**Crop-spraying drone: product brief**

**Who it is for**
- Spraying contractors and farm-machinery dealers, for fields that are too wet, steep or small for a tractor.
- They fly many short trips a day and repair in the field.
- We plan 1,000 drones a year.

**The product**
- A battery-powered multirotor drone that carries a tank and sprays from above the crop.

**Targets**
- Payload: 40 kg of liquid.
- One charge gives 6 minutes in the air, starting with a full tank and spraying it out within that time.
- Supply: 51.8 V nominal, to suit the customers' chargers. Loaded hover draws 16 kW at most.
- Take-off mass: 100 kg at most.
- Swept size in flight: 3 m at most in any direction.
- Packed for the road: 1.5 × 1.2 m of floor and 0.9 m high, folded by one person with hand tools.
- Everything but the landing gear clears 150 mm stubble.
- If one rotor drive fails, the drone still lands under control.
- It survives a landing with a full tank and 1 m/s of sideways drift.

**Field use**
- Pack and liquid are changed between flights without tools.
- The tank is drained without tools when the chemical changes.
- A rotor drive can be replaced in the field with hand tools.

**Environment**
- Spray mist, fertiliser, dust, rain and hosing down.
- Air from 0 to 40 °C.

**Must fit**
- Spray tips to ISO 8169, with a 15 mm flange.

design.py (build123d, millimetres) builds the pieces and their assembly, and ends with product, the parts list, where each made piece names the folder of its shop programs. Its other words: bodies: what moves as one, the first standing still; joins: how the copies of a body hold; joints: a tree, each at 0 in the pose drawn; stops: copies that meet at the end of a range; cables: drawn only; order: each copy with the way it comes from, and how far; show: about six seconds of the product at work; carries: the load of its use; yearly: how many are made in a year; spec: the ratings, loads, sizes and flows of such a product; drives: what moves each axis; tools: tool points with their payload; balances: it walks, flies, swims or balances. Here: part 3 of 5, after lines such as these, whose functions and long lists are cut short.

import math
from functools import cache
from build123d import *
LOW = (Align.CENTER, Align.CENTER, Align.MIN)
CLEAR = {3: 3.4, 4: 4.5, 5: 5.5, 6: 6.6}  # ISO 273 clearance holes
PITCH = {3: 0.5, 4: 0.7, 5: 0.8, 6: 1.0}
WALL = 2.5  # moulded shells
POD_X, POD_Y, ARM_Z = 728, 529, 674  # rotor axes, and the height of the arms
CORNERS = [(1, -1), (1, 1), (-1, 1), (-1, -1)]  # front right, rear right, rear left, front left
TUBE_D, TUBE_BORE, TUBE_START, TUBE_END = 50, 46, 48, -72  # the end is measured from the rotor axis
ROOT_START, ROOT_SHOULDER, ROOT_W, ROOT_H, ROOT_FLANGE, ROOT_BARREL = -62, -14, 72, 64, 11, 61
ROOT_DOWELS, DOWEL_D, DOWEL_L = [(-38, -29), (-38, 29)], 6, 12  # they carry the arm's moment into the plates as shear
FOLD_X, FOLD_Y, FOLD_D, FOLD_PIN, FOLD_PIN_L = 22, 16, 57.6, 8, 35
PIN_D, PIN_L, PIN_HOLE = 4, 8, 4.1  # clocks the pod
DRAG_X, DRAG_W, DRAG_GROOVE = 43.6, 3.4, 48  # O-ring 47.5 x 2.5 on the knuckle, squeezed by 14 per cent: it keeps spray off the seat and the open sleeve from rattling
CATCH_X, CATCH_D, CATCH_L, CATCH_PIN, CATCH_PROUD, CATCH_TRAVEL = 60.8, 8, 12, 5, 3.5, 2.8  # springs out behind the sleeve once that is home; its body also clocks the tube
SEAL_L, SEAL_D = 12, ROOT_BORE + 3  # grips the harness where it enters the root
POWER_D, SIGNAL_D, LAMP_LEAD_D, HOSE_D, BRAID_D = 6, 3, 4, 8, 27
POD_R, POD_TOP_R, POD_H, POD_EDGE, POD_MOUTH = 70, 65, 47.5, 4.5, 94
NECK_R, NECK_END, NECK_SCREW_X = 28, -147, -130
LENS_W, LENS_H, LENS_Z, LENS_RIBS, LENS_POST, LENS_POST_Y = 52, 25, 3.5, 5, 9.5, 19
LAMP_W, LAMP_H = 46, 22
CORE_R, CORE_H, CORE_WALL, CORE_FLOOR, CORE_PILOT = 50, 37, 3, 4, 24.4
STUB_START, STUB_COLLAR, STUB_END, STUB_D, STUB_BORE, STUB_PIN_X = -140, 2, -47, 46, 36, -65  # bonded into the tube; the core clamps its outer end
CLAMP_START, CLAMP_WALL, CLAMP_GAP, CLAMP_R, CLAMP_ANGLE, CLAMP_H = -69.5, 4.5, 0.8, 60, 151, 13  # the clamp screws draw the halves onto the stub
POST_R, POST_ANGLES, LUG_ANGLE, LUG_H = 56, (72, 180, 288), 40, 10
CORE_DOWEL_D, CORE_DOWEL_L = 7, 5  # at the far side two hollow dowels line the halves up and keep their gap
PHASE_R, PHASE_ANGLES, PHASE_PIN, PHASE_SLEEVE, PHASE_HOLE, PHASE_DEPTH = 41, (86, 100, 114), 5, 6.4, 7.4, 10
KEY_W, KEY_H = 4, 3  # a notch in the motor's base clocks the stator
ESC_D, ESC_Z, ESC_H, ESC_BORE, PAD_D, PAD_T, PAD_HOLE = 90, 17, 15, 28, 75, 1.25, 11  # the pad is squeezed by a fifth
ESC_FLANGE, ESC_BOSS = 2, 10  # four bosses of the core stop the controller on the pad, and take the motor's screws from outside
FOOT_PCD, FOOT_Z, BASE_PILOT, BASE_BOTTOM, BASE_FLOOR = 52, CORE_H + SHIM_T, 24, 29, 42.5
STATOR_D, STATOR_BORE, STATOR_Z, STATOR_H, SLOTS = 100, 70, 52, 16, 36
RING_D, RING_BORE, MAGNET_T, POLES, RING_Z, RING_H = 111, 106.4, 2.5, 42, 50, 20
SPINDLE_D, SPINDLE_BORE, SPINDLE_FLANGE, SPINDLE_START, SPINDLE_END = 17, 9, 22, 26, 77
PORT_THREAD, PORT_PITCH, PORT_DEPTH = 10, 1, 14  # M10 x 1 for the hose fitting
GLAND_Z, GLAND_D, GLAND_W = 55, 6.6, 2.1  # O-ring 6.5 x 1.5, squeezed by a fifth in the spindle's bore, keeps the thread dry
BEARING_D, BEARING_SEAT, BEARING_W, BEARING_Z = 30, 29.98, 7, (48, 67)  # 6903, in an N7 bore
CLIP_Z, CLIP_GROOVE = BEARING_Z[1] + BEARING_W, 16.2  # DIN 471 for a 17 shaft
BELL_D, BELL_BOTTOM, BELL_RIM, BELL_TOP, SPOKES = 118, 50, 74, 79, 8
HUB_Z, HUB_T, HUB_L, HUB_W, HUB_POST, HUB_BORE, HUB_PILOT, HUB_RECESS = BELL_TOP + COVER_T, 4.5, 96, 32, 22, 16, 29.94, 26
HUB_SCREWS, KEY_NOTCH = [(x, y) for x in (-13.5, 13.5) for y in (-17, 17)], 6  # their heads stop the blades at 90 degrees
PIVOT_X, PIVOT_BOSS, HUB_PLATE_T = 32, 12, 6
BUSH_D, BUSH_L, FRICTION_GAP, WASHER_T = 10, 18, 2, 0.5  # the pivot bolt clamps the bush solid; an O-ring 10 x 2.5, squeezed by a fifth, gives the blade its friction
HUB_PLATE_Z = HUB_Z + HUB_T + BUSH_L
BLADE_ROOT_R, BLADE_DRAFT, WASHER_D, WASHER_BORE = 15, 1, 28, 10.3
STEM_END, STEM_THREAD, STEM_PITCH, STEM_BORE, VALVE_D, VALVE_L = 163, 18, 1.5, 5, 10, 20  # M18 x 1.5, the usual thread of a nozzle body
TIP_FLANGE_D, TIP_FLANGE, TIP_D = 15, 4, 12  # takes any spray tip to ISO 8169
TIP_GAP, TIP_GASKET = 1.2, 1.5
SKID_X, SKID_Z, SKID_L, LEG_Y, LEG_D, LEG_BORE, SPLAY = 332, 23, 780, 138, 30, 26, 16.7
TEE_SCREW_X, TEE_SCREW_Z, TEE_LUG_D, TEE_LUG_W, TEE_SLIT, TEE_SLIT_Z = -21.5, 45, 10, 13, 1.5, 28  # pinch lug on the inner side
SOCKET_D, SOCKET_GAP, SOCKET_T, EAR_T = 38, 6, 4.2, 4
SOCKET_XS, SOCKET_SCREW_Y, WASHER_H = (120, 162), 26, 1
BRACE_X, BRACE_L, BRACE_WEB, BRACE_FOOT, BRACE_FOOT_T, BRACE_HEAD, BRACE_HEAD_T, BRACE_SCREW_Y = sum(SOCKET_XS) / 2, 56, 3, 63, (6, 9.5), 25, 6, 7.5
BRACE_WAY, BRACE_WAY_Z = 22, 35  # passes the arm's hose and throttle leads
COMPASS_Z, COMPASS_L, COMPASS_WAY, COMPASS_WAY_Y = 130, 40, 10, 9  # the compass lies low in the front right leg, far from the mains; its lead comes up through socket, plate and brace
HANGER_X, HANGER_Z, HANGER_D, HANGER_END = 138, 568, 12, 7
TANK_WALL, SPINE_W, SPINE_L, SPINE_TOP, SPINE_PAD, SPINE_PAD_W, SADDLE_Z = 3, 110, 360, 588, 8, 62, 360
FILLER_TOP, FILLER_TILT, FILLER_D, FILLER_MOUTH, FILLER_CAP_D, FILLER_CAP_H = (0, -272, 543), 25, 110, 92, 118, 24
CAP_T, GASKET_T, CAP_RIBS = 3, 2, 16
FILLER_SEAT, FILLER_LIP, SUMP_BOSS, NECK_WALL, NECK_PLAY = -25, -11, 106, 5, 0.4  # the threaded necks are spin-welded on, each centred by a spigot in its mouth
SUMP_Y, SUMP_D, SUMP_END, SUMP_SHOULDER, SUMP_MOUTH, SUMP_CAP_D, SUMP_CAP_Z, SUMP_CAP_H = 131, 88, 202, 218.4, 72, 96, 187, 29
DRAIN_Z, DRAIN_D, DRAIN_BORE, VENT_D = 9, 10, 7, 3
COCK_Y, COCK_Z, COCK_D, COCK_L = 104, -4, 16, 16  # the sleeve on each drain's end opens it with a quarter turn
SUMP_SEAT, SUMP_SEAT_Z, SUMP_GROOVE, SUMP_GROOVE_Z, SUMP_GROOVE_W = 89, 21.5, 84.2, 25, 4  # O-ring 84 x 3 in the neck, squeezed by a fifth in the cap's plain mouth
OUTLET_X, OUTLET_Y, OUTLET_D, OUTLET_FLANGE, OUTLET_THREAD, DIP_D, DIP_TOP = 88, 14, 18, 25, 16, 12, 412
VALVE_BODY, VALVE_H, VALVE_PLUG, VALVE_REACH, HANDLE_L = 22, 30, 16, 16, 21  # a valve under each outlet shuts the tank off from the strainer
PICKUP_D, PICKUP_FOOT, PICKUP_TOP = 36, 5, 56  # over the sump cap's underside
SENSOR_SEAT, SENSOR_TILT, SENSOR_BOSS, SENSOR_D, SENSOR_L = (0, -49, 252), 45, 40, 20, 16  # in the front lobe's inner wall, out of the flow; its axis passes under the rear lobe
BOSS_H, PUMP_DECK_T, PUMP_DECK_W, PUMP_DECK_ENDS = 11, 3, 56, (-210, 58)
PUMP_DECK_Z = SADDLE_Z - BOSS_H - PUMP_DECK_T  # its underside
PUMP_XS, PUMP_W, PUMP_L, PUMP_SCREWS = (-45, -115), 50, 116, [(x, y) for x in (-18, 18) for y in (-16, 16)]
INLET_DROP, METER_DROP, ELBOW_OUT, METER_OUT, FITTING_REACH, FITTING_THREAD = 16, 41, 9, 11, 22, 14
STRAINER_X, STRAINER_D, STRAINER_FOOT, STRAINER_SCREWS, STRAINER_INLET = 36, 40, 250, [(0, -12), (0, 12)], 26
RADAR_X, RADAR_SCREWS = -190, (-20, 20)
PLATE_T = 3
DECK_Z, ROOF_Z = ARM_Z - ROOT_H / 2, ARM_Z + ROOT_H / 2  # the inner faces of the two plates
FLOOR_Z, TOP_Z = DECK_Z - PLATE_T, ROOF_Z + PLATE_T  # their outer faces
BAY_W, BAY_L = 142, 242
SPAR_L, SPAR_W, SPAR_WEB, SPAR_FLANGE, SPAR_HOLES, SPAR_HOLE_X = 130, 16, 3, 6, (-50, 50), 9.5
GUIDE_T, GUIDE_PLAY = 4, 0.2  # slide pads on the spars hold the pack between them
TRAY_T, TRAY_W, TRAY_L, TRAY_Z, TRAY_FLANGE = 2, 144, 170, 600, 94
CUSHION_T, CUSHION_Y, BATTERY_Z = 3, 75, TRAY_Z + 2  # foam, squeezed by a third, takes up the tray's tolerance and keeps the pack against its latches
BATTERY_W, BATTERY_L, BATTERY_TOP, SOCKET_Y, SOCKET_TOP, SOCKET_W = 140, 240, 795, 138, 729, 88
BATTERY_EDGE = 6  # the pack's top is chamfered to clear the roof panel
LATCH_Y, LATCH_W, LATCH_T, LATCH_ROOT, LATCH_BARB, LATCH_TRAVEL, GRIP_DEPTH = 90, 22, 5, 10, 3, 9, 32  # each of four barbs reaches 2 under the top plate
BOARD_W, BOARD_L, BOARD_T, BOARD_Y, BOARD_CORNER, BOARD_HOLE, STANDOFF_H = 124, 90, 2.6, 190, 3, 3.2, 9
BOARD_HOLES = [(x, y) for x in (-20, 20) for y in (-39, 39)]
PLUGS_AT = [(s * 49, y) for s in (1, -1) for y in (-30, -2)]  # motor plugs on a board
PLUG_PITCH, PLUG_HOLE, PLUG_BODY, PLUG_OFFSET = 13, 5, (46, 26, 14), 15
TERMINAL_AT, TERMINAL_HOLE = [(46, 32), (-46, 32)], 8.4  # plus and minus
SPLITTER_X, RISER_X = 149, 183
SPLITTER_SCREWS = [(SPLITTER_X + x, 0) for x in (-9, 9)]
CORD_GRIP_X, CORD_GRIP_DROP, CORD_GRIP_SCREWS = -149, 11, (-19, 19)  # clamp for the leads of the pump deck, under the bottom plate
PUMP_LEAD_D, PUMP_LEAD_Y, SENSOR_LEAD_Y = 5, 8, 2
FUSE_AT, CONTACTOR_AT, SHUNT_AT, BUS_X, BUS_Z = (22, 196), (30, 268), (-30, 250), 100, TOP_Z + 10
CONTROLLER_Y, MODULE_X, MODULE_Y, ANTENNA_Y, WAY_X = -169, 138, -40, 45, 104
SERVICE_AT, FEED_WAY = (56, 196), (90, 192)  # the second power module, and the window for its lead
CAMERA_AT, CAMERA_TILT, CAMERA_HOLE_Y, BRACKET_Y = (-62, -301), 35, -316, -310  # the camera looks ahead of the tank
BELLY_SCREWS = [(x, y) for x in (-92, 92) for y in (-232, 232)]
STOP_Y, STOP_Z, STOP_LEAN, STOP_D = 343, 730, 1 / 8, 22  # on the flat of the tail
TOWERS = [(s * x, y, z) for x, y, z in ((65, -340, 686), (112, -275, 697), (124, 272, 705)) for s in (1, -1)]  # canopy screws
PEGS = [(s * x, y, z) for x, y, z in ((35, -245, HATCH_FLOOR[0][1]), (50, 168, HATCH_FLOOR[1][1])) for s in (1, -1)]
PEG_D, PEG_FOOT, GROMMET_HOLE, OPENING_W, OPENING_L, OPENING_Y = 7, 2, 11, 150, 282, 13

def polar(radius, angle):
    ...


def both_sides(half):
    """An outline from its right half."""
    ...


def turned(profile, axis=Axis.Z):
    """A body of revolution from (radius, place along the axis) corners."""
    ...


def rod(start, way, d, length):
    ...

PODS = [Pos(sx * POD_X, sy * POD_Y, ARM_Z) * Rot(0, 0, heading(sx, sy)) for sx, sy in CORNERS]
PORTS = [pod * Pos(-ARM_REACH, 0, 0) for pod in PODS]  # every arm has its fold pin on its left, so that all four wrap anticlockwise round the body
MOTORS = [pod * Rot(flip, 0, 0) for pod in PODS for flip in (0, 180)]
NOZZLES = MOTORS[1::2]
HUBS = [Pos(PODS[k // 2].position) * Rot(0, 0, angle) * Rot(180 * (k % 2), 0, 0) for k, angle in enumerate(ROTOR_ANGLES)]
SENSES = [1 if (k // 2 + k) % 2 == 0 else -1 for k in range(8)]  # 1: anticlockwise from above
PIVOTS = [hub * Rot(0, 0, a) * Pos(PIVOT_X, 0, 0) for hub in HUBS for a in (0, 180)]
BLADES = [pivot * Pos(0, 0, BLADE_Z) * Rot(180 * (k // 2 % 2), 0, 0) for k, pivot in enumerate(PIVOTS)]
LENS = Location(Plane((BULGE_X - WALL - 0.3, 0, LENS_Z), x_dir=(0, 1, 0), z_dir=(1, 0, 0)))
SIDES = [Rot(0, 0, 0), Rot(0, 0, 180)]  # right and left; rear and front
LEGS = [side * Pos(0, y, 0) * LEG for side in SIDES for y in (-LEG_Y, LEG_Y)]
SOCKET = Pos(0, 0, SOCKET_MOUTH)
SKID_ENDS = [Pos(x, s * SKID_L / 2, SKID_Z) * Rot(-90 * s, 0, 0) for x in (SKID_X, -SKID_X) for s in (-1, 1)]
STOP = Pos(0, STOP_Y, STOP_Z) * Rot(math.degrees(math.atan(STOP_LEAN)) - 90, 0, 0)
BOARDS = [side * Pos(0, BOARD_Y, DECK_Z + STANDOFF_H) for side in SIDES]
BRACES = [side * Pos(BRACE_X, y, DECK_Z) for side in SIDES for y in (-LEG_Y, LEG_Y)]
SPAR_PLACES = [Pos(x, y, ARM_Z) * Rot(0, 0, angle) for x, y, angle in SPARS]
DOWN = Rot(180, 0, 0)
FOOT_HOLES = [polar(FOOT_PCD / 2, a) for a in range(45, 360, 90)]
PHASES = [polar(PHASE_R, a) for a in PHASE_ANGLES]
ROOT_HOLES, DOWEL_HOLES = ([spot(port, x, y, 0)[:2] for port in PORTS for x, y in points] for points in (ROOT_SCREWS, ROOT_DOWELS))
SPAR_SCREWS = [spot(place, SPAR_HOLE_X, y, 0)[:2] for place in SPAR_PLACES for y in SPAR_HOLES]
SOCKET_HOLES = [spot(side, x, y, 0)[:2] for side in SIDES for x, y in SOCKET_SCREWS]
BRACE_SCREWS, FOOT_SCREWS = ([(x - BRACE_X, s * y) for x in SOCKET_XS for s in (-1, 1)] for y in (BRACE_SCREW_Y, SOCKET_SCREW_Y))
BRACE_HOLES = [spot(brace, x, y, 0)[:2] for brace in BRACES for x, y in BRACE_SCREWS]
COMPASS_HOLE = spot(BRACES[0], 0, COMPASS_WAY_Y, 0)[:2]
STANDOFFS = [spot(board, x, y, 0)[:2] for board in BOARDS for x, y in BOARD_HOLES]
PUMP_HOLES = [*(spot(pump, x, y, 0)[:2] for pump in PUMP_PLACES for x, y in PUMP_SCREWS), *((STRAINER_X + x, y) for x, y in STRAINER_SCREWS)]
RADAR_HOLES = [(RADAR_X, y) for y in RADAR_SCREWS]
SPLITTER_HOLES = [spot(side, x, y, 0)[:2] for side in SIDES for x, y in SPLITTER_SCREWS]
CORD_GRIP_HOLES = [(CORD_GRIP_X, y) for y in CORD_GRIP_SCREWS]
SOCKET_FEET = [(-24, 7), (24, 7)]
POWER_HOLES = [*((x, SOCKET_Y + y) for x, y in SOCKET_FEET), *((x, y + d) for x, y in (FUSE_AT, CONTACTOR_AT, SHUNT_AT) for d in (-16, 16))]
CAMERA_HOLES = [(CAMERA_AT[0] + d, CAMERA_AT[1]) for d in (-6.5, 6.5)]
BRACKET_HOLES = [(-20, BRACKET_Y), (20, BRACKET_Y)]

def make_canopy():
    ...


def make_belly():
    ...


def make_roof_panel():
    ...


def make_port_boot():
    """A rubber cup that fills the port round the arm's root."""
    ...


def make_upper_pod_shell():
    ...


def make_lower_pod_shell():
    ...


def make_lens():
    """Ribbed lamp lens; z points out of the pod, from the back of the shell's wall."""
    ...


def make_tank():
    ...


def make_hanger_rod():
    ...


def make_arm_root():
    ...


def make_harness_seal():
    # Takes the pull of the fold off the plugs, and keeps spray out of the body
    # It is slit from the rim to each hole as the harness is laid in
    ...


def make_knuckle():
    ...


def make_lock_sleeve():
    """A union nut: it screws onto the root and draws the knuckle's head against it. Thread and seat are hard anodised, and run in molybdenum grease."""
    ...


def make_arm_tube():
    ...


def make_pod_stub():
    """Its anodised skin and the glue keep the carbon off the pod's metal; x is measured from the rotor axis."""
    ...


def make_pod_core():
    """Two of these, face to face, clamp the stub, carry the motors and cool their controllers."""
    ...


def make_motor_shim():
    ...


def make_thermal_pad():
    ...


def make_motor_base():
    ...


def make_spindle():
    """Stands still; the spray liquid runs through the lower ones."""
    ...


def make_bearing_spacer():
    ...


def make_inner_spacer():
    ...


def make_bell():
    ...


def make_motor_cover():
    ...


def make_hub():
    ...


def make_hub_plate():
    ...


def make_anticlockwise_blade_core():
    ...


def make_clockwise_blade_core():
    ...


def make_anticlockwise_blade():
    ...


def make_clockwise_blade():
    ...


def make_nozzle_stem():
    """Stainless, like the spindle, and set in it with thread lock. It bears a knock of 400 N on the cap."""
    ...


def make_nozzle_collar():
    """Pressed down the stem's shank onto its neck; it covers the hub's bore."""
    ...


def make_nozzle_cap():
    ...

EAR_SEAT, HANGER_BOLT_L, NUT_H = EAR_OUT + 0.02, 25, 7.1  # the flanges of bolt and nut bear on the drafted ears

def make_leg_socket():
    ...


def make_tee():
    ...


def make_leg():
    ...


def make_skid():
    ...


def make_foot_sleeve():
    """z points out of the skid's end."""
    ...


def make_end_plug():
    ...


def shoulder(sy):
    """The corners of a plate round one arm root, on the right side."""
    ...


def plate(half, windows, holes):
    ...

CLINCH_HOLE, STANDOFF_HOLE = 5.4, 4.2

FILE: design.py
def dowel_holes():
    """Both plates are reamed in one jig."""
    return [rod((x, y, 0), (0, 0, 1), DOWEL_D + 0.05, PLATE_T) for x, y in DOWEL_HOLES]


def bottom_plate_outline():
    notch = [(186, -14), (174, -10), (174, 10), (186, 14)]  # passes the hose
    half = [(78, -322), (78, -290), *shoulder(-1), *notch, *shoulder(1), (78, 290), (78, 322)]
    windows = [(0, 266, 96, 30), (0, -266, 96, 30), *((sx * WAY_X, sy * 40, 16, 60) for sx, sy in CORNERS)]
    holes = [(ROOT_HOLES + SOCKET_HOLES, CLEAR[5]), (SPAR_SCREWS, CLEAR[4]), (BELLY_SCREWS + BRACKET_HOLES, CLINCH_HOLE), (STANDOFFS, STANDOFF_HOLE), (SPLITTER_HOLES + CAMERA_HOLES + CORD_GRIP_HOLES, CLEAR[3]),
             ([COMPASS_HOLE], COMPASS_WAY)]
    return plate(half, windows, holes)


def top_plate_outline():
    half = [(60, -200), *shoulder(-1), (178, -100), (178, 100), *shoulder(1), (100, 215), (72, 298)]
    windows = [(-24, 190, 44, 40), (*FEED_WAY, 16, 20), *((sx * (WAY_X + 20), sy * 100, 56, 44) for sx, sy in CORNERS)]
    return plate(half, windows, [(ROOT_HOLES + BRACE_HOLES, CLEAR[5]), (SPAR_SCREWS + POWER_HOLES, CLEAR[4])])


@cache
def make_bottom_plate():
    outline = bottom_plate_outline()
    with BuildPart() as part:
        extrude(outline, PLATE_T, dir=(0, 0, 1))
        add(dowel_holes(), mode=Mode.SUBTRACT)
    return part.part


@cache
def make_top_plate():
    outline = top_plate_outline()
    with BuildPart() as part:
        extrude(outline, PLATE_T, dir=(0, 0, 1))
        add(dowel_holes(), mode=Mode.SUBTRACT)
    return part.part


def spar_section():
    """A channel, open toward +x, with flanges thick enough to tap."""
    with BuildSketch() as section:
        Rectangle(SPAR_W, ROOT_H, align=(Align.MIN, Align.CENTER))
        with Locations((SPAR_WEB, 0)):
            RectangleRounded(2 * SPAR_W, ROOT_H - 2 * SPAR_FLANGE, 2, align=(Align.MIN, Align.CENTER), mode=Mode.SUBTRACT)
    return section.sketch


@cache
def make_spar():
    with BuildPart() as part:
        with BuildSketch(Plane.XZ):
            add(spar_section())
        extrude(amount=SPAR_L / 2, both=True)
        add([rod((SPAR_HOLE_X, y, -ROOT_H / 2), (0, 0, 1), 4, ROOT_H) for y in SPAR_HOLES], mode=Mode.SUBTRACT)
    return part.part


def brace_section():
    """An I beam, whose wide foot thickens toward the web."""
    web, (toe, heel) = BRACE_WEB / 2, BRACE_FOOT_T
    with BuildSketch() as section:
        Polygon(*both_sides([(BRACE_FOOT / 2, 0), (BRACE_FOOT / 2, toe), (web, heel), (web, ROOT_H - BRACE_HEAD_T), (BRACE_HEAD / 2, ROOT_H - BRACE_HEAD_T), (BRACE_HEAD / 2, ROOT_H)]), align=None)
        fillet([v for v in section.vertices() if abs(v.X) < BRACE_WEB], 2)
    return section.sketch


@cache
def make_leg_brace():
    with BuildPart() as part:
        with BuildSketch(Plane.YZ):
            add(brace_section())
        extrude(amount=BRACE_L / 2, both=True)
        add([*(rod((x, y, 0), (0, 0, 1), 5, ROOT_H / 2) for x, y in FOOT_SCREWS), *(rod((x, y, ROOT_H), (0, 0, -1), 5, ROOT_H / 2) for x, y in BRACE_SCREWS)], mode=Mode.SUBTRACT)
        add([rod((0, -BRACE_WEB, BRACE_WAY_Z), (0, 1, 0), BRACE_WAY, 2 * BRACE_WEB), rod((0, COMPASS_WAY_Y, 0), (0, 0, 1), COMPASS_WAY, ROOT_H / 4)], mode=Mode.SUBTRACT)
    return part.part


def bent(corners, thickness, radius):
    """The section of a bent strip, from the corners of its middle line."""
    with BuildSketch() as section:
        with BuildLine():
            FilletPolyline(*corners, radius=radius + thickness / 2)
        trace(line_width=thickness)
    return section.sketch


TRAY_RISE, TRAY_WALL_X = FLOOR_Z - TRAY_Z, TRAY_W / 2 + TRAY_T / 2 + 1
TRAY_WINDOW, TRAY_WINDOWS = (46, 56, 8), [(sx * 32, sy * 38) for sx, sy in CORNERS]


@cache
def make_battery_tray():
    """A hat section; z = 0 is its floor's underside."""
    x, t = TRAY_WALL_X, TRAY_T / 2
    half = [(x, t), (x, TRAY_RISE + t), (TRAY_FLANGE, TRAY_RISE + t)]
    section = bent([*((-u, v) for u, v in half[::-1]), *half], TRAY_T, TRAY_T)
    with BuildPart() as part:
        with BuildSketch(Plane.XZ):
            add(section)
        extrude(amount=TRAY_L / 2, both=True)
        add([rod((x, y, TRAY_RISE - 1), (0, 0, 1), CLEAR[4], 5) for x, y in SPAR_SCREWS if abs(x) > BAY_W / 2], mode=Mode.SUBTRACT)
        with BuildSketch():
            with Locations(TRAY_WINDOWS):
                RectangleRounded(*TRAY_WINDOW)
        extrude(amount=TRAY_T, mode=Mode.SUBTRACT)
    return part.part


BRACKET_W, BRACKET_FOOT, BRACKET_REACH, BRACKET_H, BRACKET_HOLE_Z = 60, 9, 15, 48, 28


@cache
def make_radar_bracket():
    """An angle under the bottom plate's nose; the origin lies between its screws, on its underside."""
    t = TRAY_T / 2
    section = bent([(BRACKET_FOOT, t), (-BRACKET_REACH - t, t), (-BRACKET_REACH - t, BRACKET_H)], TRAY_T, TRAY_T)
    with BuildPart() as part:
        with BuildSketch(Plane.YZ):
            add(section)
        extrude(amount=BRACKET_W / 2, both=True)
        add([rod((x, 0, 0), (0, 0, 1), CLEAR[4], TRAY_T) for x, _ in BRACKET_HOLES], mode=Mode.SUBTRACT)
        add([rod((x, 1 - BRACKET_REACH, BRACKET_HOLE_Z), (0, -1, 0), CLEAR[3], 5) for x, _ in BRACKET_HOLES], mode=Mode.SUBTRACT)
    return part.part


def bare_board(width, length, thickness, *holes):
    with BuildPart() as part:
        with BuildSketch():
            RectangleRounded(width, length, BOARD_CORNER)
            for points, d in holes:
                with Locations(points):
                    Circle(d / 2, mode=Mode.SUBTRACT)
        extrude(amount=thickness)
    return part.part


LAMP_HOLES, LAMP_HOLE, LAMP_T = [(-LENS_POST_Y, 0), (LENS_POST_Y, 0)], 2.4, 1.6


@cache
def make_distribution_board():
    plug_pins = [(x, y + s * PLUG_PITCH / 2) for x, y in PLUGS_AT for s in (1, -1)]
    return bare_board(BOARD_W, BOARD_L, BOARD_T, (BOARD_HOLES, BOARD_HOLE), (TERMINAL_AT, TERMINAL_HOLE), (plug_pins, PLUG_HOLE))


@cache
def make_lamp_board():
    return bare_board(LAMP_W, LAMP_H, LAMP_T, (LAMP_HOLES, LAMP_HOLE))


# ---------------------------------------------------------------- bought parts, modelled simply
def screw(d, length, head):
    """The origin lies under the head; head is its half section, from the shank outward and up."""
    top, tip = head[-1][1], 0.12 * d
    with BuildPart() as part:
        add(turned([(0, -length), (d / 2 - tip, -length), (d / 2, tip - length), *head, (0, top)]))
        with BuildSketch(Plane.XY.offset(top)):
            RegularPolygon(min(0.4 * d, head[-1][0] - 0.15), 6)
        extrude(amount=-0.35 * d, mode=Mode.SUBTRACT)
    return part.part


@cache
def cap_screw(d, length):  # ISO 4762
    r = {4: 3.5, 5: 4.25}[d]
    return screw(d, length, [(d / 2, 0), (r, 0), (r, 0.9 * d), (0.9 * r, d)])


@cache
def button_screw(d, length):  # ISO 7380
    r, high = 0.95 * d, 0.55 * d
    return screw(d, length, [(d / 2, 0), (r, 0), (r, 0.15 * high), (0.8 * r, 0.6 * high), (0.42 * r, high)])


@cache
def countersunk_screw(d, length):  # ISO 10642
    return screw(d, length, [(d / 2, -0.62 * d), (1.12 * d, 0)])


@cache
def tapping_screw(d, length):
    r = 0.95 * d
    return turned([(0, -length), (0.1 * d, -length), (d / 2, 0.8 * d - length), (d / 2, 0), (r, 0), (r, 0.48 * d), (0.65 * r, 0.83 * d), (0, 0.83 * d)])


def ring(outside, bore, start, end):
    return turned([(bore / 2, start), (outside / 2, start), (outside / 2, end), (bore / 2, end)])


def block(width, length, height, x=0.0, y=0.0, z=0.0, corner=2.0):
    with BuildPart() as part:
        with BuildSketch(Plane.XY.offset(z)):
            with Locations((x, y)):
                RectangleRounded(width, length, corner)
        extrude(amount=height)
    return part.part


def unit(shapes, cuts=()):
    with BuildPart() as part:
        add(shapes)
        if cuts:
            add(list(cuts), mode=Mode.SUBTRACT)
    return part.part


def tapped(d, points, z=0.0, along=1, depth=9):
    """The threads of a unit's fixing holes."""
    return [{"male": False, "d": d, "pitch": PITCH[d], "from": [x, y, z], "to": [x, y, z + along * depth]} for x, y in points]


def holes_of(threads):
    return [rod(t["from"], Vector(t["to"]) - Vector(t["from"]), t["d"], math.dist(t["from"], t["to"])) for t in threads]


def thread(male, d, pitch, start, end):
    return {"male": male, "d": d, "pitch": pitch, "from": list(start), "to": list(end)}


@cache
def lock_nut(d):  # ISO 10511
    flats, hexagon, high = {4: (7, 3.2, 5), 5: (8, 4.7, 6.2)}[d]
    with BuildPart() as part:
        with BuildSketch():
            RegularPolygon(flats / 2, 6, major_radius=False)
        extrude(amount=hexagon)
        Cone(flats / 2 - 0.1, 0.4 * flats, high, align=LOW)
        Cylinder(d / 2, high, align=LOW, mode=Mode.SUBTRACT)
    return part.part


def make_hanger_bolt():  # ISO 7380-2 M5
    return screw(5, HANGER_BOLT_L, [(2.5, 0), (5.9, 0), (5.9, 1), (4.6, 1.1), (3.7, 2.1), (2.1, 2.75)])


def make_hanger_nut():  # DIN 6926 M5
    return unit([ring(11.8, 5, 0, 1), Pos(0, 0, NUT_H - 6.2) * lock_nut(5)])


def make_clinch_nut():
    return turned([(2, -0.9), (CLINCH_HOLE / 2, -0.9), (CLINCH_HOLE / 2, 0), (3.95, 0), (3.95, 2), (2, 2)])


def make_fold_pin():
    """It springs out against fork and tongue alike, and so brakes the fold with about 7 N m; its coils are one wall"""
    r, length = FOLD_PIN / 2 + 0.02, FOLD_PIN_L
    return turned([(2, 0), (r - 0.3, 0), (r, 2), (r, length - 2), (r - 0.3, length), (2, length)])


CATCH_LIP, CATCH_HEAD = 1, 1.5


def make_catch():
    """z points out of the tube, from its face; the spring lies in the narrow bore."""
    floor = -CATCH_LIP - CATCH_HEAD - CATCH_TRAVEL
    return turned([(0, -CATCH_L), (CATCH_D / 2 - 0.4, -CATCH_L), (CATCH_D / 2, 0.4 - CATCH_L), (CATCH_D / 2, 0), (CATCH_PIN / 2 + 0.05, 0), (CATCH_PIN / 2 + 0.05, -CATCH_LIP), (3.2, -CATCH_LIP), (3.2, floor),
                   (2.3, floor), (2.3, 1 - CATCH_L), (0, 1 - CATCH_L)])


def make_catch_pin():
    r, head = CATCH_PIN / 2, -CATCH_LIP - CATCH_HEAD
    return turned([(0, head), (3.15, head), (3.15, -CATCH_LIP), (r, -CATCH_LIP), (r, CATCH_PROUD - 0.6), (r - 0.6, CATCH_PROUD), (0, CATCH_PROUD)])


def dowel(d, length):  # ISO 2338
    r, c = d / 2, 0.1 * d
    return turned([(0, 0), (r - c, 0), (r, c), (r, length - c), (r - c, length), (0, length)])


def o_ring(bore, cord):
    return Solid.make_torus((bore + cord) / 2, cord / 2)


def make_circlip():
    return unit([ring(21, CLIP_GROOVE, 0, 1)], [block(8, 3, 1, 9, corner=0.5)])


def make_stator():
    with BuildPart() as part:
        with BuildSketch(Plane.XY.offset(STATOR_Z)):
            Circle(STATOR_D / 2)
            Circle(STATOR_BORE / 2, mode=Mode.SUBTRACT)
            with PolarLocations(45, SLOTS, 180 / SLOTS):
                Rectangle(11, 1.2, mode=Mode.SUBTRACT)
        extrude(amount=STATOR_H)
        with BuildSketch(Plane.XY.offset(STATOR_Z - 3.5)):  # coils
            with PolarLocations(43.6, SLOTS):
                Rectangle(9.6, 5.2)
        extrude(amount=STATOR_H + 7)
        with BuildSketch(Plane.XY.offset(STATOR_Z + STATOR_H)):
            with PolarLocations(STATOR_BORE / 2 - 0.5, 1, PHASE_ANGLES[1]):
                Rectangle(3, KEY_W - 0.1)
        extrude(amount=0.3 - KEY_H)
        for x, y in PHASES:
            add(Pos(x, y, ESC_Z + ESC_H) * turned([(0, -PHASE_DEPTH), (PHASE_PIN / 2 - 1, -PHASE_DEPTH), (PHASE_PIN / 2, 1.5 - PHASE_DEPTH), (PHASE_PIN / 2, 0.5), (PHASE_SLEEVE / 2, 1.5),
                                                   (PHASE_SLEEVE / 2, STATOR_Z - ESC_Z - ESC_H), (0, STATOR_Z - ESC_Z - ESC_H)]))
    return part.part


def make_magnet_ring():
    with BuildPart() as part:
        with BuildSketch(Plane.XY.offset(RING_Z)):
            Circle(RING_D / 2)
            Circle(RING_BORE / 2, mode=Mode.SUBTRACT)
            with PolarLocations(RING_BORE / 2 - MAGNET_T, POLES):
                Rectangle(MAGNET_T + 0.5, 6, align=(Align.MIN, Align.CENTER))
        extrude(amount=RING_H)
    return part.part


ESC_POWER, ESC_SIGNAL = [(-34, 5.5, 11.5), (-34, 11.5, 8)], (26, -10, 13)  # minus, plus; throttle


def make_motor_controller():
    sockets = [block(8, 13, ESC_Z - 4.5, -30, 8.5, 4.5, 1), block(8, 7, ESC_Z - 10, 30, ESC_SIGNAL[1], 10, 1)]
    holes = [rod((x, y, ESC_Z + z), (0, 0, 1), d, ESC_H) for x, y in FOOT_HOLES for z, d in ((0, CLEAR[5]), (ESC_FLANGE, ESC_BOSS + 1.2))]
    phase = turned([(0, 0), (PHASE_PIN / 2 + 0.7, 0), (PHASE_PIN / 2, -1), (PHASE_PIN / 2, -PHASE_DEPTH - 1), (0, -PHASE_DEPTH - 1)])
    return unit([ring(ESC_D, ESC_BORE, ESC_Z, ESC_Z + ESC_H), *sockets], holes + copies(at(PHASES, ESC_Z + ESC_H), phase))


FITTING_Z = 12


def make_hose_fitting():
    """Slim enough to pass controller and core when its motor is lifted off."""
    return turned([(HOSE_D / 2, FITTING_Z), (7.5, FITTING_Z), (7.5, SPINDLE_START), (PORT_THREAD / 2, SPINDLE_START), (PORT_THREAD / 2, SPINDLE_START + 7), (3, SPINDLE_START + 7),
                   (3, SPINDLE_START - 2), (HOSE_D / 2, SPINDLE_START - 2)])


def make_filler_neck():
    """It is welded on the whole ring between spigot and thread."""
    bore, lip, crest, top = FILLER_D / 2 - NECK_WALL, FILLER_D / 2 - 2, FILLER_D / 2, -CAP_T - GASKET_T
    spigot = (FILLER_MOUTH - NECK_PLAY) / 2
    return turned([(spigot - 2.5, FILLER_SEAT - TANK_WALL), (spigot - 0.5, FILLER_SEAT - TANK_WALL), (spigot, FILLER_SEAT - TANK_WALL + 0.5), (spigot, FILLER_SEAT), (crest, FILLER_SEAT), (crest, FILLER_LIP),
                   (lip, FILLER_LIP), (lip, top), (bore, top), (bore, FILLER_SEAT + 6), (spigot - 2.5, FILLER_SEAT + 2)])


def make_sump_neck():
    """Its flange stops the cap outside, and the pick-up inside."""
    bore, crest, land, rim = SUMP_D / 2 - NECK_WALL, SUMP_D / 2, SUMP_SEAT / 2 - 0.15, SUMP_CAP_Z + SUMP_CAP_H
    low, high = (SUMP_CAP_Z + SUMP_GROOVE_Z + s * SUMP_GROOVE_W / 2 for s in (-1, 1))
    spigot, top = (SUMP_MOUTH - NECK_PLAY) / 2, SUMP_SHOULDER + TANK_WALL
    return turned([(bore, SUMP_END), (crest, SUMP_END), (crest, low - 1.2), (land, low - 1), (land, low), (SUMP_GROOVE / 2, low), (SUMP_GROOVE / 2, high), (land, high), (land, rim),
                   (crest + 3, rim), (crest + 3, SUMP_SHOULDER), (spigot, SUMP_SHOULDER), (spigot, top - 0.5), (spigot - 0.5, top), (spigot - 2.5, top), (spigot - 2.5, rim), (bore, rim)])


def make_pickup():
    """It draws from just over the cap's floor. Its float, which is not drawn, shuts it as its sump runs dry, so that the pumps go on with the other lobe."""
    spider, r = SUMP_D / 2 - NECK_WALL + 0.04, PICKUP_D / 2
    body = turned([(0, PICKUP_FOOT), (r, PICKUP_FOOT), (r, SUMP_CAP_H - 3), (spider, SUMP_CAP_H - 3), (spider, SUMP_CAP_H), (r, SUMP_CAP_H), (r, PICKUP_TOP - 16), (8, PICKUP_TOP - 12), (8, PICKUP_TOP), (0, PICKUP_TOP)])
    ways = [rod((*polar(r + 9, a), 0), (0, 0, 1), 14, PICKUP_TOP) for a in range(0, 360, 45)]
    return unit([body], [*ways, rod((0, 0, 0), (0, 0, 1), DIP_D, PICKUP_TOP), rod((0, 0, PICKUP_FOOT + 2), (0, 0, 1), PICKUP_D - 4, PICKUP_TOP - PICKUP_FOOT - 20)])


def make_nozzle_tip():
    seat, top = STEM_END + TIP_GAP, STEM_END + TIP_FLANGE
    return turned([(2.5, seat), (TIP_FLANGE_D / 2, seat), (TIP_FLANGE_D / 2, top), (TIP_D / 2, top), (TIP_D / 2, top + 6), (0.9, top + 6), (0.9, top + 3), (2.5, top)])


def make_hub_plug():
    return turned([(0, -5), (HUB_BORE / 2 - 0.3, -5), (HUB_BORE / 2 + 0.3, -4), (HUB_BORE / 2 + 0.3, 0), (HUB_BORE / 2 + 1.2, 0), (HUB_BORE / 2 + 0.7, 0.8), (3, 1.4), (0, 1.6)])


def make_grommet():
    r, bore = GROMMET_HOLE / 2, PEG_D / 2 - 0.2
    return turned([(bore, 1.5), (7.5, 1.5), (7.5, 0), (r, 0), (r, -WALL), (r + 0.6, -WALL), (r - 0.3, -WALL - 2), (bore, -WALL - 2)])


def make_ball_stud():
    r, under = PEG_D / 2, -WALL - 2
    return turned([(0, PEG_FOOT + 10), (1, PEG_FOOT + 10), (2.1, PEG_FOOT + 7), (2.1, PEG_FOOT), (r, PEG_FOOT), (r, under), (r + 0.6, under - 1), (r + 0.6, under - 3), (r - 1.5, under - 6), (0, under - 6)])

def make_battery():
    """The hand that takes the grip squeezes the bars beside it, and they draw all four latches in."""
    high, head, catch = (z - BATTERY_Z for z in (BATTERY_TOP, SOCKET_TOP, ROOF_Z))
    side, well = BATTERY_W / 2, high - GRIP_DEPTH
    latch = [(-LATCH_T, LATCH_ROOT), (0, LATCH_ROOT), (0, catch - 15), (LATCH_BARB, catch - 2), (LATCH_BARB, catch), (0, catch), (0, high - BATTERY_EDGE), (-BATTERY_EDGE, high), (-40, high), (-40, high - 10), (-LATCH_T, high - 10)]
    with BuildPart() as part:
        add([block(BATTERY_W, BATTERY_L, high, corner=8), block(BATTERY_W - 20, 50, high - head, 0, BATTERY_L / 2 + 5, head, 8)])
        chamfer(part.edges().group_by(Axis.Z)[-1], BATTERY_EDGE)
        add([block(30, 120, GRIP_DEPTH - 14, z=well), *(block(side, 2 * LATCH_Y + LATCH_W + 4, GRIP_DEPTH, s * (side / 2 + 12), 0, well) for s in (1, -1))], mode=Mode.SUBTRACT)
        add([block(2 * (LATCH_T + LATCH_TRAVEL), LATCH_W + 2, high, sx * side, sy * LATCH_Y, LATCH_ROOT, 0.5) for sx, sy in CORNERS], mode=Mode.SUBTRACT)
        for sx, sy in CORNERS:
            with BuildSketch(Plane.XZ.offset(sy * LATCH_Y)):
                Polygon(*[(sx * (side + x), z) for x, z in latch][::sx], align=None)
            extrude(amount=LATCH_W / 2, both=True)
        add([block(6, 2 * LATCH_Y, 14, s * (side - 37), 0, high - 14) for s in (1, -1)])
    return part.part


SOCKET_THREADS, UNIT_THREADS = tapped(4, SOCKET_FEET), tapped(4, [(0, -16), (0, 16)])
SPLITTER_THREADS = tapped(3, [(x - SPLITTER_X, 0) for x, _ in SPLITTER_SCREWS])
CORD_GRIP_THREADS = tapped(3, [(0, y) for y in CORD_GRIP_SCREWS], along=-1)
RADAR_THREADS, CAMERA_THREADS = tapped(3, [(x, 0) for x in RADAR_SCREWS]), tapped(3, [(-6.5, 0), (6.5, 0)])
PUMP_THREADS = [*tapped(4, PUMP_SCREWS, along=-1), *(thread(False, FITTING_THREAD, 1.5, (0, s * PUMP_W / 2, -drop), (0, s * (PUMP_W / 2 - 9), -drop)) for s, drop in ((1, INLET_DROP), (-1, METER_DROP)))]
STRAINER_THREADS = tapped(4, STRAINER_SCREWS, PUMP_DECK_Z, -1)
OUTLET_THREADS, NIPPLE_THREADS = [thread(False, OUTLET_THREAD, 1.5, (0, 0, -BOSS_H), (0, 0, -1))], [thread(True, OUTLET_THREAD, 1.5, (0, 0, 0), (0, 0, 8))]
FITTING_THREADS, BOSS_THREADS = [thread(True, FITTING_THREAD, 1.5, (0, 0, 0), (0, 0, -8))], tapped(5, [(0, 0)])
HOSE_Z, INLET_Y, INLET_Z = ARM_Z + 3, PUMP_W / 2 + ELBOW_OUT, PUMP_DECK_Z - INLET_DROP


def make_pump():
    """It hangs by its head from z = 0."""
    return unit([block(PUMP_W + 4, PUMP_W, PUMP_W, z=-PUMP_W, corner=8), rod((0, 0, -PUMP_L), (0, 0, 1), PUMP_W - 1, PUMP_L - PUMP_W)],
                [rod((0, 0, -PUMP_L), (0, 0, 1), 8.1, 100.1), rod((0, 0, 10 - PUMP_L), (0, 0, 1), 27, 46), rod((0, 0, 76 - PUMP_L), (0, 0, 1), 21, 14), *holes_of(PUMP_THREADS)])


def make_pump_rotor():
    """Shaft, rotor and the eccentric that works the diaphragm."""
    return unit([rod((0, 0, 1 - PUMP_L), (0, 0, 1), 8, 99), rod((0, 0, 11 - PUMP_L), (0, 0, 1), 26, 44), rod((2, 0, 77 - PUMP_L), (0, 0, 1), 16, 12)])


def swivel(body, out):
    """Screws into a pump along z, and takes a 12 mm hose from +x."""
    return unit([*holes_of(FITTING_THREADS), rod((0, 0, 0), (0, 0, 1), body, out + 8.5), rod((0, 0, out), (1, 0, 0), 16, FITTING_REACH)],
                [rod((0, 0, -8), (0, 0, 1), 10, out + 14), rod((0, 0, out), (1, 0, 0), 9, FITTING_REACH)])


def make_strainer():
    """Its head takes both lobes in from the right and feeds both pumps to the left; with the valves shut, its bowl unscrews downward. The screen between them is not drawn."""
    r, side = STRAINER_D / 2, INLET_Y + 8.5
    shapes = [turned([(0, STRAINER_FOOT), (r - 3, STRAINER_FOOT), (r, STRAINER_FOOT + 3), (r, PUMP_DECK_Z), (0, PUMP_DECK_Z)]), rod((0, -side, INLET_Z), (0, 1, 0), 17, 2 * side)]
    cuts = [rod((0, 0, STRAINER_FOOT + 3), (0, 0, 1), STRAINER_D - 10, INLET_Z - STRAINER_FOOT + 3), rod((0, 3.5 - side, INLET_Z), (0, 1, 0), 9, 2 * side - 7), *holes_of(STRAINER_THREADS)]
    for s in (1, -1):
        shapes += [rod((0, s * INLET_Y, INLET_Z), (-1, 0, 0), 16, FITTING_REACH), rod((0, s * OUTLET_Y, INLET_Z), (1, 0, 0), 21, STRAINER_INLET)]
        cuts += [rod((0, s * INLET_Y, INLET_Z), (-1, 0, 0), 9, FITTING_REACH), rod((6, s * OUTLET_Y, INLET_Z), (1, 0, 0), 12, STRAINER_INLET)]
    return unit(shapes, cuts)


def make_cord_grip():
    ways = [rod((-5, s * y, -CORD_GRIP_DROP), (1, 0, 0), d, 10) for s in (1, -1) for y, d in ((PUMP_LEAD_Y, PUMP_LEAD_D), (SENSOR_LEAD_Y, SIGNAL_D))]
    return unit([block(10, 48, 17, z=-17)], ways + holes_of(CORD_GRIP_THREADS))


def make_hose_splitter():
    out = RISER_X - SPLITTER_X
    return unit([block(28, 28, 44, corner=6), rod((0, -26, HOSE_Z - DECK_Z), (0, 1, 0), 14, 52), rod((10, 0, 28), (1, 0, 0), 15, out - 10), rod((out, 0, 6), (0, 0, 1), 16, 31)], holes_of(SPLITTER_THREADS))


def make_camera():
    return unit([block(20, 20, 16), rod((0, 0, 10), (0, *polar(1, 90 - CAMERA_TILT)), 14, 27)], holes_of(CAMERA_THREADS))


def make_compass():
    r = LEG_BORE / 2
    return turned([(0, 0), (r - 1.5, 0), (r + 0.3, 4), (r + 0.3, COMPASS_L - 4), (r - 1.5, COMPASS_L), (0, COMPASS_L)])


def make_lead_bush():
    """It lines plate and brace, from the plate's underside."""
    r, bore = COMPASS_WAY / 2, SIGNAL_D / 2
    return turned([(bore, -1), (r + 0.75, -1), (r + 0.75, 0), (r + 0.1, 0), (r + 0.1, 12), (r - 1, 13), (bore, 13)])


def make_power_terminal():
    return unit([rod((0, 0, -BOARD_T), (0, 0, 1), TERMINAL_HOLE - 0.1, BOARD_T), rod((0, 0, 0), (0, 0, 1), 16, 12), rod((0, 0, 12), (0, 0, 1), 13, 6), rod((0, 4, 7), (0, 1, 0), 9.6, 19)])


STOP_L = 30


def make_stop_button():
    r = STOP_D / 2
    return turned([(0, -STOP_L), (r - 1, -STOP_L), (r, 1 - STOP_L), (r, 0), (r + 4, 0), (r + 3, 5), (r - 1, 5), (r - 1, 11), (r + 4, 12), (r + 4, 16), (r - 2, 19), (0, 20)])


def make_tank_outlet():
    """z points into the tank, from its seat."""
    return unit([rod((0, 0, 0), (0, 0, 1), OUTLET_D, TANK_WALL), rod((0, 0, 0), (0, 0, -1), OUTLET_FLANGE, BOSS_H)], [rod((0, 0, -2), (0, 0, 1), DIP_D + 1, 8), *holes_of(OUTLET_THREADS)])


VALVE_PORT = INLET_Z - (SADDLE_Z - BOSS_H)


def make_tank_valve():
    """It hangs from z = 0, with the dip hose in its nipple; the outlet points to -x."""
    return unit([*holes_of(NIPPLE_THREADS), rod((0, 0, 0), (0, 0, -1), VALVE_BODY, VALVE_H), rod((0, 0, VALVE_PORT), (-1, 0, 0), 21, VALVE_REACH)],
                [rod((0, 0, 0), (0, 0, 1), DIP_D, 8), rod((0, 0, 0), (0, 0, -1), 10, VALVE_H), rod((0, 0, VALVE_PORT - 9), (0, 0, 1), VALVE_PLUG + 0.1, 18), rod((0, 0, VALVE_PORT), (-1, 0, 0), 10, VALVE_REACH)])


def make_valve_handle():
    """The plug with its lever, open."""
    under = -VALVE_H - 0.5
    return unit([rod((0, 0, VALVE_PORT - 8.9), (0, 0, 1), VALVE_PLUG, 17.8), rod((0, 0, VALVE_PORT), (0, 0, -1), 9.9, VALVE_PORT - under), block(HANDLE_L + 5.5, 11, 9, (HANDLE_L - 5.5) / 2, 0, under - 9, 5)],
                [rod((0, 0, VALVE_PORT - 5.5), (0, 0, 1), 11, 20), rod((0, 0, VALVE_PORT), (-1, 0, 0), 10, VALVE_PLUG)])


def make_level_sensor():
    return unit([*holes_of(NIPPLE_THREADS), rod((0, 0, 0), (0, 0, -1), SENSOR_D, SENSOR_L)])


COCK_SEAT, COCK_PORT = 12, 6


def make_drain_elbow():
    """Its end is blind, with a port in the underside."""
    start, seat, end = SUMP_CAP_D / 2 - 0.7, COCK_Y - COCK_L / 2 - 0.1, COCK_Y + COCK_L / 2 + 0.1
    with BuildPart() as part:
        with BuildLine(Plane.YZ):
            FilletPolyline((start, DRAIN_Z), (start + 22, DRAIN_Z), (start + 30, COCK_Z), (seat, COCK_Z), radius=7.5)
        with BuildSketch(Plane.XZ.offset(-start)):
            with Locations((0, DRAIN_Z)):
                Circle(7)
                Circle(DRAIN_BORE / 2, mode=Mode.SUBTRACT)
        sweep()
        add([rod((0, y, z), (0, 1, 0), d, length) for y, z, d, length in ((SUMP_D / 2 - 1, DRAIN_Z, DRAIN_D, 5), (seat, COCK_Z, COCK_SEAT, end - seat), (end, COCK_Z, 14, 1.5))])
        add([rod((0, SUMP_D / 2 - 1, DRAIN_Z), (0, 1, 0), DRAIN_BORE, 6), rod((0, seat - 1, COCK_Z), (0, 1, 0), DRAIN_BORE, COCK_L - 2), rod((0, COCK_Y, COCK_Z), (0, 0, -1), COCK_PORT, COCK_D)], mode=Mode.SUBTRACT)
    return part.part


def make_drain_sleeve():
    """Shut: its port points sideways."""
    return unit([rod((0, COCK_Y - COCK_L / 2, COCK_Z), (0, 1, 0), COCK_D, COCK_L)], [rod((0, COCK_Y - COCK_L, COCK_Z), (0, 1, 0), COCK_SEAT + 0.1, 2 * COCK_L), rod((0, COCK_Y, COCK_Z), (1, 0, 0), COCK_PORT, COCK_D)])


def at(points, z, flip=False):
    """Places for screws or nuts in a plate; flipped ones go in from below."""
    return [Pos(x, y, z) * Rot(180 * flip, 0, 0) for x, y in points]


def within(frames, places):
    return [frame * place for frame in frames for place in places]


def copies(places, piece):
    return [place * piece for place in places]


TEE_SCREWS = [leg * Pos(TEE_SCREW_X, 0, TEE_SCREW_Z) * Rot(90 - 180 * (k % 2), 0, 0) for k, leg in enumerate(LEGS)]
HANGERS = [side * Pos(HANGER_X, y, HANGER_Z) * Rot(-90 * math.copysign(1, y), 0, 0) for side in SIDES for y in (-LEG_Y, LEG_Y)]
HARNESS_SEALS = within(PORTS, [Pos(ROOT_START + 1 + SEAL_L / 2, 0, 0)])
CATCHES = within(PORTS, [Pos(CATCH_X, TUBE_D / 2, 0) * Rot(-90, 0, 0)])
BRACKET = Pos(0, BRACKET_Y, FLOOR_Z - TRAY_T)
NOSE_RADAR = BRACKET * Pos(0, -BRACKET_REACH - TRAY_T, BRACKET_HOLE_Z) * Rot(90, 0, 0)
LAMP = LENS * Pos(0, 0, -LENS_POST - LAMP_T)
BOARD_TOP = DECK_Z + STANDOFF_H + BOARD_T

if __name__ == "__main__":
    radar = unit([block(56, 38, 12, corner=5)], holes_of(RADAR_THREADS))
    assembly = Compound(children=[
        Pos(0, 0, FLOOR_Z) * make_bottom_plate(),  # Bottom plate-1
        Pos(0, 0, ROOF_Z) * make_top_plate(),  # Top plate-1
        *copies(SPAR_PLACES, make_spar()),  # Spar
        *copies(within(SPAR_PLACES, [Rot(0, -90, 0)]), block(50, 100, GUIDE_T)),  # Guide pad
        Pos(0, 0, TRAY_Z - TRAY_T) * make_battery_tray(),  # Battery tray-1
        BRACKET * make_radar_bracket(),  # Radar bracket-1
        *copies(at(BELLY_SCREWS + BRACKET_HOLES, DECK_Z), make_clinch_nut()),  # Clinch nut
        *copies(at(STANDOFFS, FLOOR_Z), ring(STANDOFF_HOLE, 3, 0, STANDOFF_H + PLATE_T)),  # Standoff
        *copies([Pos(x, y, FLOOR_Z - TRAY_T * (abs(x) > BAY_W / 2)) * DOWN for x, y in SPAR_SCREWS] + at(SPAR_SCREWS, TOP_Z), button_screw(4, 10)),  # Spar screw
        *copies(at(ROOT_HOLES, FLOOR_Z, True) + at(ROOT_HOLES, TOP_Z), button_screw(5, 12)),  # Root screw
        *copies(at(DOWEL_HOLES, FLOOR_Z) + at(DOWEL_HOLES, TOP_Z, True), dowel(DOWEL_D, DOWEL_L)),  # Root dowel
        *copies(at(BRACKET_HOLES, FLOOR_Z - TRAY_T, True) + at(BELLY_SCREWS, FLOOR_Z - WALL, True), button_screw(4, 10)),  # Cover screw
        Location() * make_belly(),  # Belly-1
        Location() * make_canopy(),  # Canopy-1
        Location() * make_roof_panel(),  # Roof panel-1
        *copies([Pos(x, y, z - WALL) * DOWN for x, y, z in TOWERS], tapping_screw(4.2, 16)),  # Canopy screw
        *copies([Pos(p) for p in PEGS], make_grommet()),  # Grommet
        *copies([Pos(p) for p in PEGS], make_ball_stud()),  # Ball stud

        *copies(at([(0, -CUSHION_Y), (0, CUSHION_Y)], TRAY_Z), block(120, 16, CUSHION_T)),  # Battery cushion
        Pos(0, 0, BATTERY_Z) * make_battery(),  # Battery-1
        Pos(0, SOCKET_Y, TOP_Z) * unit([block(SOCKET_W, 24, SOCKET_TOP - TOP_Z)], holes_of(SOCKET_THREADS)),  # Battery socket-1
        Pos(*FUSE_AT, TOP_Z) * unit([block(26, 48, 18, corner=4)], holes_of(UNIT_THREADS)),  # Main fuse-1
        Pos(*CONTACTOR_AT, TOP_Z) * unit([block(50, 46, 40, corner=4)], holes_of(UNIT_THREADS)),  # Contactor-1
        Pos(*SHUNT_AT, TOP_Z) * unit([block(44, 52, 17), block(14, 14, 29, 15, -17)], holes_of(UNIT_THREADS)),  # Current shunt-1
        *copies(at(POWER_HOLES, ROOF_Z, True) + at(PUMP_HOLES, PUMP_DECK_Z + PUMP_DECK_T), button_screw(4, 10)),  # Unit screw
        *copies(BOARDS, make_distribution_board()),  # Distribution board
        *copies(within(BOARDS, [Pos(x + math.copysign(PLUG_OFFSET, x), y, BOARD_T) for x, y in PLUGS_AT]), block(*PLUG_BODY)),  # Motor plug
        *copies(within(BOARDS, at(TERMINAL_AT, BOARD_T)), make_power_terminal()),  # Power terminal
        *copies(at(STANDOFFS, BOARD_TOP), button_screw(3, 8)),  # Board screw
        Pos(0, CONTROLLER_Y, TOP_Z) * block(64, 40, 3),  # Damping pad-1
        Pos(0, CONTROLLER_Y, TOP_Z + 3) * block(70, 46, 18, corner=4),  # Flight controller-1
        *copies(at([(MODULE_X, MODULE_Y), SERVICE_AT], TOP_Z), block(36, 60, 14, corner=3)),  # Power module
        Pos(-MODULE_X, MODULE_Y, TOP_Z) * block(36, 60, 14, corner=5),  # Receiver-1
        *copies(at([(s * MODULE_X, ANTENNA_Y) for s in (1, -1)], TOP_Z), turned([(0, 0), (16, 0), (16, 3), (5, 3), (5, 24), (23, 24), (23, 35), (17, 41), (0, 42)])),  # Antenna
        NOSE_RADAR * radar,  # Obstacle radar-1
        Pos(*CAMERA_AT, FLOOR_Z) * DOWN * make_camera(),  # Camera-1
        *copies(at(SPLITTER_HOLES, FLOOR_Z, True) + at(CAMERA_HOLES, DECK_Z) + within([NOSE_RADAR], at([(x, 0) for x in RADAR_SCREWS], -TRAY_T, True))
                + at(RADAR_HOLES, PUMP_DECK_Z + PUMP_DECK_T) + at(CORD_GRIP_HOLES, DECK_Z), button_screw(3, 8)),  # Sensor screw
        STOP * make_stop_button(),  # Stop button-1
        STOP * ring(29, STOP_D, -WALL - 5.1, -WALL - 0.1),  # Button nut-1
        *copies(within(SIDES, [Pos(SPLITTER_X, 0, DECK_Z)]), make_hose_splitter()),  # Hose splitter
        Pos(CORD_GRIP_X, 0, FLOOR_Z) * make_cord_grip(),  # Cord grip-1

        *copies(PORTS, make_arm_root()),  # Arm root
        *copies(PORTS, make_port_boot()),  # Port boot
        *copies(within(PORTS, [Pos(FOLD_X, FOLD_Y, -FOLD_PIN_L / 2)]), make_fold_pin()),  # Fold pin
        *copies(within(PORTS, [Pos(DRAG_X, 0, 0) * Rot(0, 90, 0)]), o_ring(47.5, 2.5)),  # Drag ring
        *copies(HARNESS_SEALS, make_harness_seal()),  # Harness seal
        *copies(PORTS, make_knuckle()),  # Knuckle
        *copies(PORTS, make_lock_sleeve()),  # Lock sleeve
        *copies(PORTS, make_arm_tube()),  # Arm tube
        *copies(CATCHES, make_catch()),  # Catch
        *copies(CATCHES, make_catch_pin()),  # Catch pin
        *copies(PODS, make_pod_stub()),  # Pod stub
        *copies(within(PODS, [Pos(STUB_PIN_X, 0, STUB_BORE / 2 + 0.5)]), dowel(PIN_D, PIN_L)),  # Stub pin
        *copies(MOTORS, make_pod_core()),  # Pod core
        *copies(within(MOTORS, at([polar(POST_R, LUG_ANGLE)], LUG_H)), cap_screw(4, 20)),  # Core screw
        *copies(within(MOTORS, at([polar(POST_R, LUG_ANGLE)], -CORE_DOWEL_L / 2)), ring(CORE_DOWEL_D, 4.3, 0, CORE_DOWEL_L)),  # Core dowel
        *copies(within(MOTORS, at([polar(CLAMP_R, CLAMP_ANGLE)], CLAMP_H)), cap_screw(5, 25)),  # Clamp screw
        *copies(PODS, make_upper_pod_shell()),  # Upper pod shell
        *copies(NOZZLES, make_lower_pod_shell()),  # Lower pod shell
        *copies(within(MOTORS, at([polar(POST_R, a) for a in POST_ANGLES], POD_H)), button_screw(3, 8)),  # Shell screw
        *copies(within(NOZZLES, [Pos(NECK_SCREW_X, 0, NECK_R + 0.5)]), button_screw(4, 10)),  # Neck screw
        *copies(within(PODS, [LENS]), make_lens()),  # Lens
        *copies(within(PODS, [LAMP]), make_lamp_board()),  # Lamp board
        *copies(within(within(PODS, [LAMP]), at(LAMP_HOLES, 0, True)), tapping_screw(2.2, 6.5)),  # Lamp screw

        *copies(within(MOTORS, [Pos(0, 0, ESC_Z + ESC_H)]), make_thermal_pad()),  # Thermal pad
        *copies(MOTORS, make_motor_controller()),  # Motor controller
        *copies(within(MOTORS, at(FOOT_HOLES, ESC_Z, True)), button_screw(5, 8)),  # Controller screw
        *copies(within(MOTORS, [Pos(0, 0, CORE_H)]), make_motor_shim()),  # Motor shim
        *copies(MOTORS, make_motor_base()),  # Motor base
        *copies(within(MOTORS, at(FOOT_HOLES, BASE_FLOOR)), cap_screw(5, 16)),  # Motor screw
        *copies(MOTORS, make_spindle()),  # Spindle
        *copies(MOTORS, make_stator()),  # Stator
        *copies(within(MOTORS, [Pos(0, 0, z) for z in BEARING_Z]), ring(21.2, SPINDLE_D, 0, BEARING_W)),  # Bearing inner ring
        *copies(within(HUBS, [Pos(0, 0, z) for z in BEARING_Z]), ring(BEARING_D, 21.4, 0, BEARING_W)),  # Bearing outer ring
        *copies(within(HUBS, [Pos(0, 0, BEARING_Z[0] + BEARING_W)]), make_bearing_spacer()),  # Bearing spacer
        *copies(within(MOTORS, [Pos(0, 0, BEARING_Z[0] + BEARING_W)]), make_inner_spacer()),  # Inner spacer
        *copies(within(MOTORS, [Pos(0, 0, CLIP_Z)]), make_circlip()),  # Circlip
        *copies(HUBS, make_bell()),  # Bell
        *copies(HUBS, make_magnet_ring()),  # Magnet ring
        *copies(within(HUBS, [Pos(0, 0, BELL_TOP)]), make_motor_cover()),  # Motor cover
        *copies(HUBS, make_hub()),  # Hub
        *copies(within(HUBS, at(HUB_SCREWS, HUB_Z + HUB_T)), cap_screw(4, 16)),  # Hub screw
        *copies(within(PIVOTS, [Pos(0, 0, HUB_Z + HUB_T)]), ring(BUSH_D, 6.2, 0, BUSH_L)),  # Pivot bush
        *copies(within(PIVOTS, [Pos(0, 0, HUB_Z + HUB_T + FRICTION_GAP / 2)]), o_ring(BUSH_D, 2.5)),  # Friction ring
        *copies(within(PIVOTS, [Pos(0, 0, HUB_Z + HUB_T + FRICTION_GAP), Pos(0, 0, HUB_PLATE_Z - WASHER_T)]), ring(WASHER_D, WASHER_BORE, 0, WASHER_T)),  # Blade washer
        *copies([p for k, p in enumerate(BLADES) if SENSES[k // 2] > 0], make_anticlockwise_blade()),  # Anticlockwise blade
        *copies([p for k, p in enumerate(BLADES) if SENSES[k // 2] < 0], make_clockwise_blade()),  # Clockwise blade
        *copies([p for k, p in enumerate(BLADES) if SENSES[k // 2] > 0], make_anticlockwise_blade_core()),  # Anticlockwise blade core
        *copies([p for k, p in enumerate(BLADES) if SENSES[k // 2] < 0], make_clockwise_blade_core()),  # Clockwise blade core
        *copies(within(HUBS, [Pos(0, 0, HUB_PLATE_Z)]), make_hub_plate()),  # Hub plate
        *copies(within(PIVOTS, [Pos(0, 0, HUB_PLATE_Z + HUB_PLATE_T)]), countersunk_screw(6, 35)),  # Pivot bolt

        *copies(within(HUBS[::2], [Pos(0, 0, HUB_PLATE_Z + HUB_PLATE_T)]), make_hub_plug()),  # Hub plug

        *copies(NOZZLES, make_hose_fitting()),  # Hose fitting
        *copies(NOZZLES, make_nozzle_stem()),  # Nozzle stem
        *copies(NOZZLES, make_nozzle_collar()),  # Nozzle collar
        *copies(NOZZLES, ring(VALVE_D - 0.05, 4, STEM_END - VALVE_L, STEM_END)),  # Anti-drip valve
        *copies(within(NOZZLES, [Pos(0, 0, GLAND_Z)]), o_ring(6.5, 1.5)),  # Stem seal
        *copies(NOZZLES, ring(TIP_FLANGE_D, 6, STEM_END, STEM_END + TIP_GASKET)),  # Tip gasket
        *copies(NOZZLES, make_nozzle_tip()),  # Nozzle tip
        *copies(NOZZLES, make_nozzle_cap()),  # Nozzle cap

        *copies(within(LEGS, [SOCKET]), make_leg_socket()),  # Leg socket
        *copies(at(SOCKET_HOLES, FLOOR_Z - SOCKET_T, True), ring(10, 5.3, 0, WASHER_H)),  # Socket washer
        *copies(at(SOCKET_HOLES, FLOOR_Z - SOCKET_T - WASHER_H, True), cap_screw(5, 16)),  # Socket screw
        *copies(BRACES, make_leg_brace()),  # Leg brace
        Pos(*COMPASS_HOLE, FLOOR_Z) * make_lead_bush(),  # Lead bush-1
        *copies(at(BRACE_HOLES, TOP_Z), button_screw(5, 10)),  # Brace screw
        *copies(within(HANGERS, [Pos(0, 0, EAR_SEAT)]), make_hanger_bolt()),  # Hanger bolt
        *copies(within(HANGERS, [DOWN * Pos(0, 0, EAR_SEAT)]), make_hanger_nut()),  # Hanger nut
        *copies(LEGS, make_leg()),  # Leg
        LEGS[0] * Pos(0, 0, COMPASS_Z) * make_compass(),  # Compass-1
        *copies(LEGS, make_tee()),  # Tee
        *copies(within(TEE_SCREWS, [Pos(0, 0, TEE_LUG_W / 2)]), button_screw(4, 20)),  # Tee screw
        *copies(within(TEE_SCREWS, [Pos(0, 0, -TEE_LUG_W / 2) * DOWN]), lock_nut(4)),  # Tee nut
        *copies(within(SIDES, [Pos(SKID_X, 0, SKID_Z)]), make_skid()),  # Skid
        *copies(SKID_ENDS, make_foot_sleeve()),  # Foot sleeve
        *copies(SKID_ENDS, make_end_plug()),  # End plug

        Location() * make_tank(),  # Tank-1
        *copies([Pos(0, y, HANGER_Z) for y in (-LEG_Y, LEG_Y)], make_hanger_rod()),  # Hanger rod
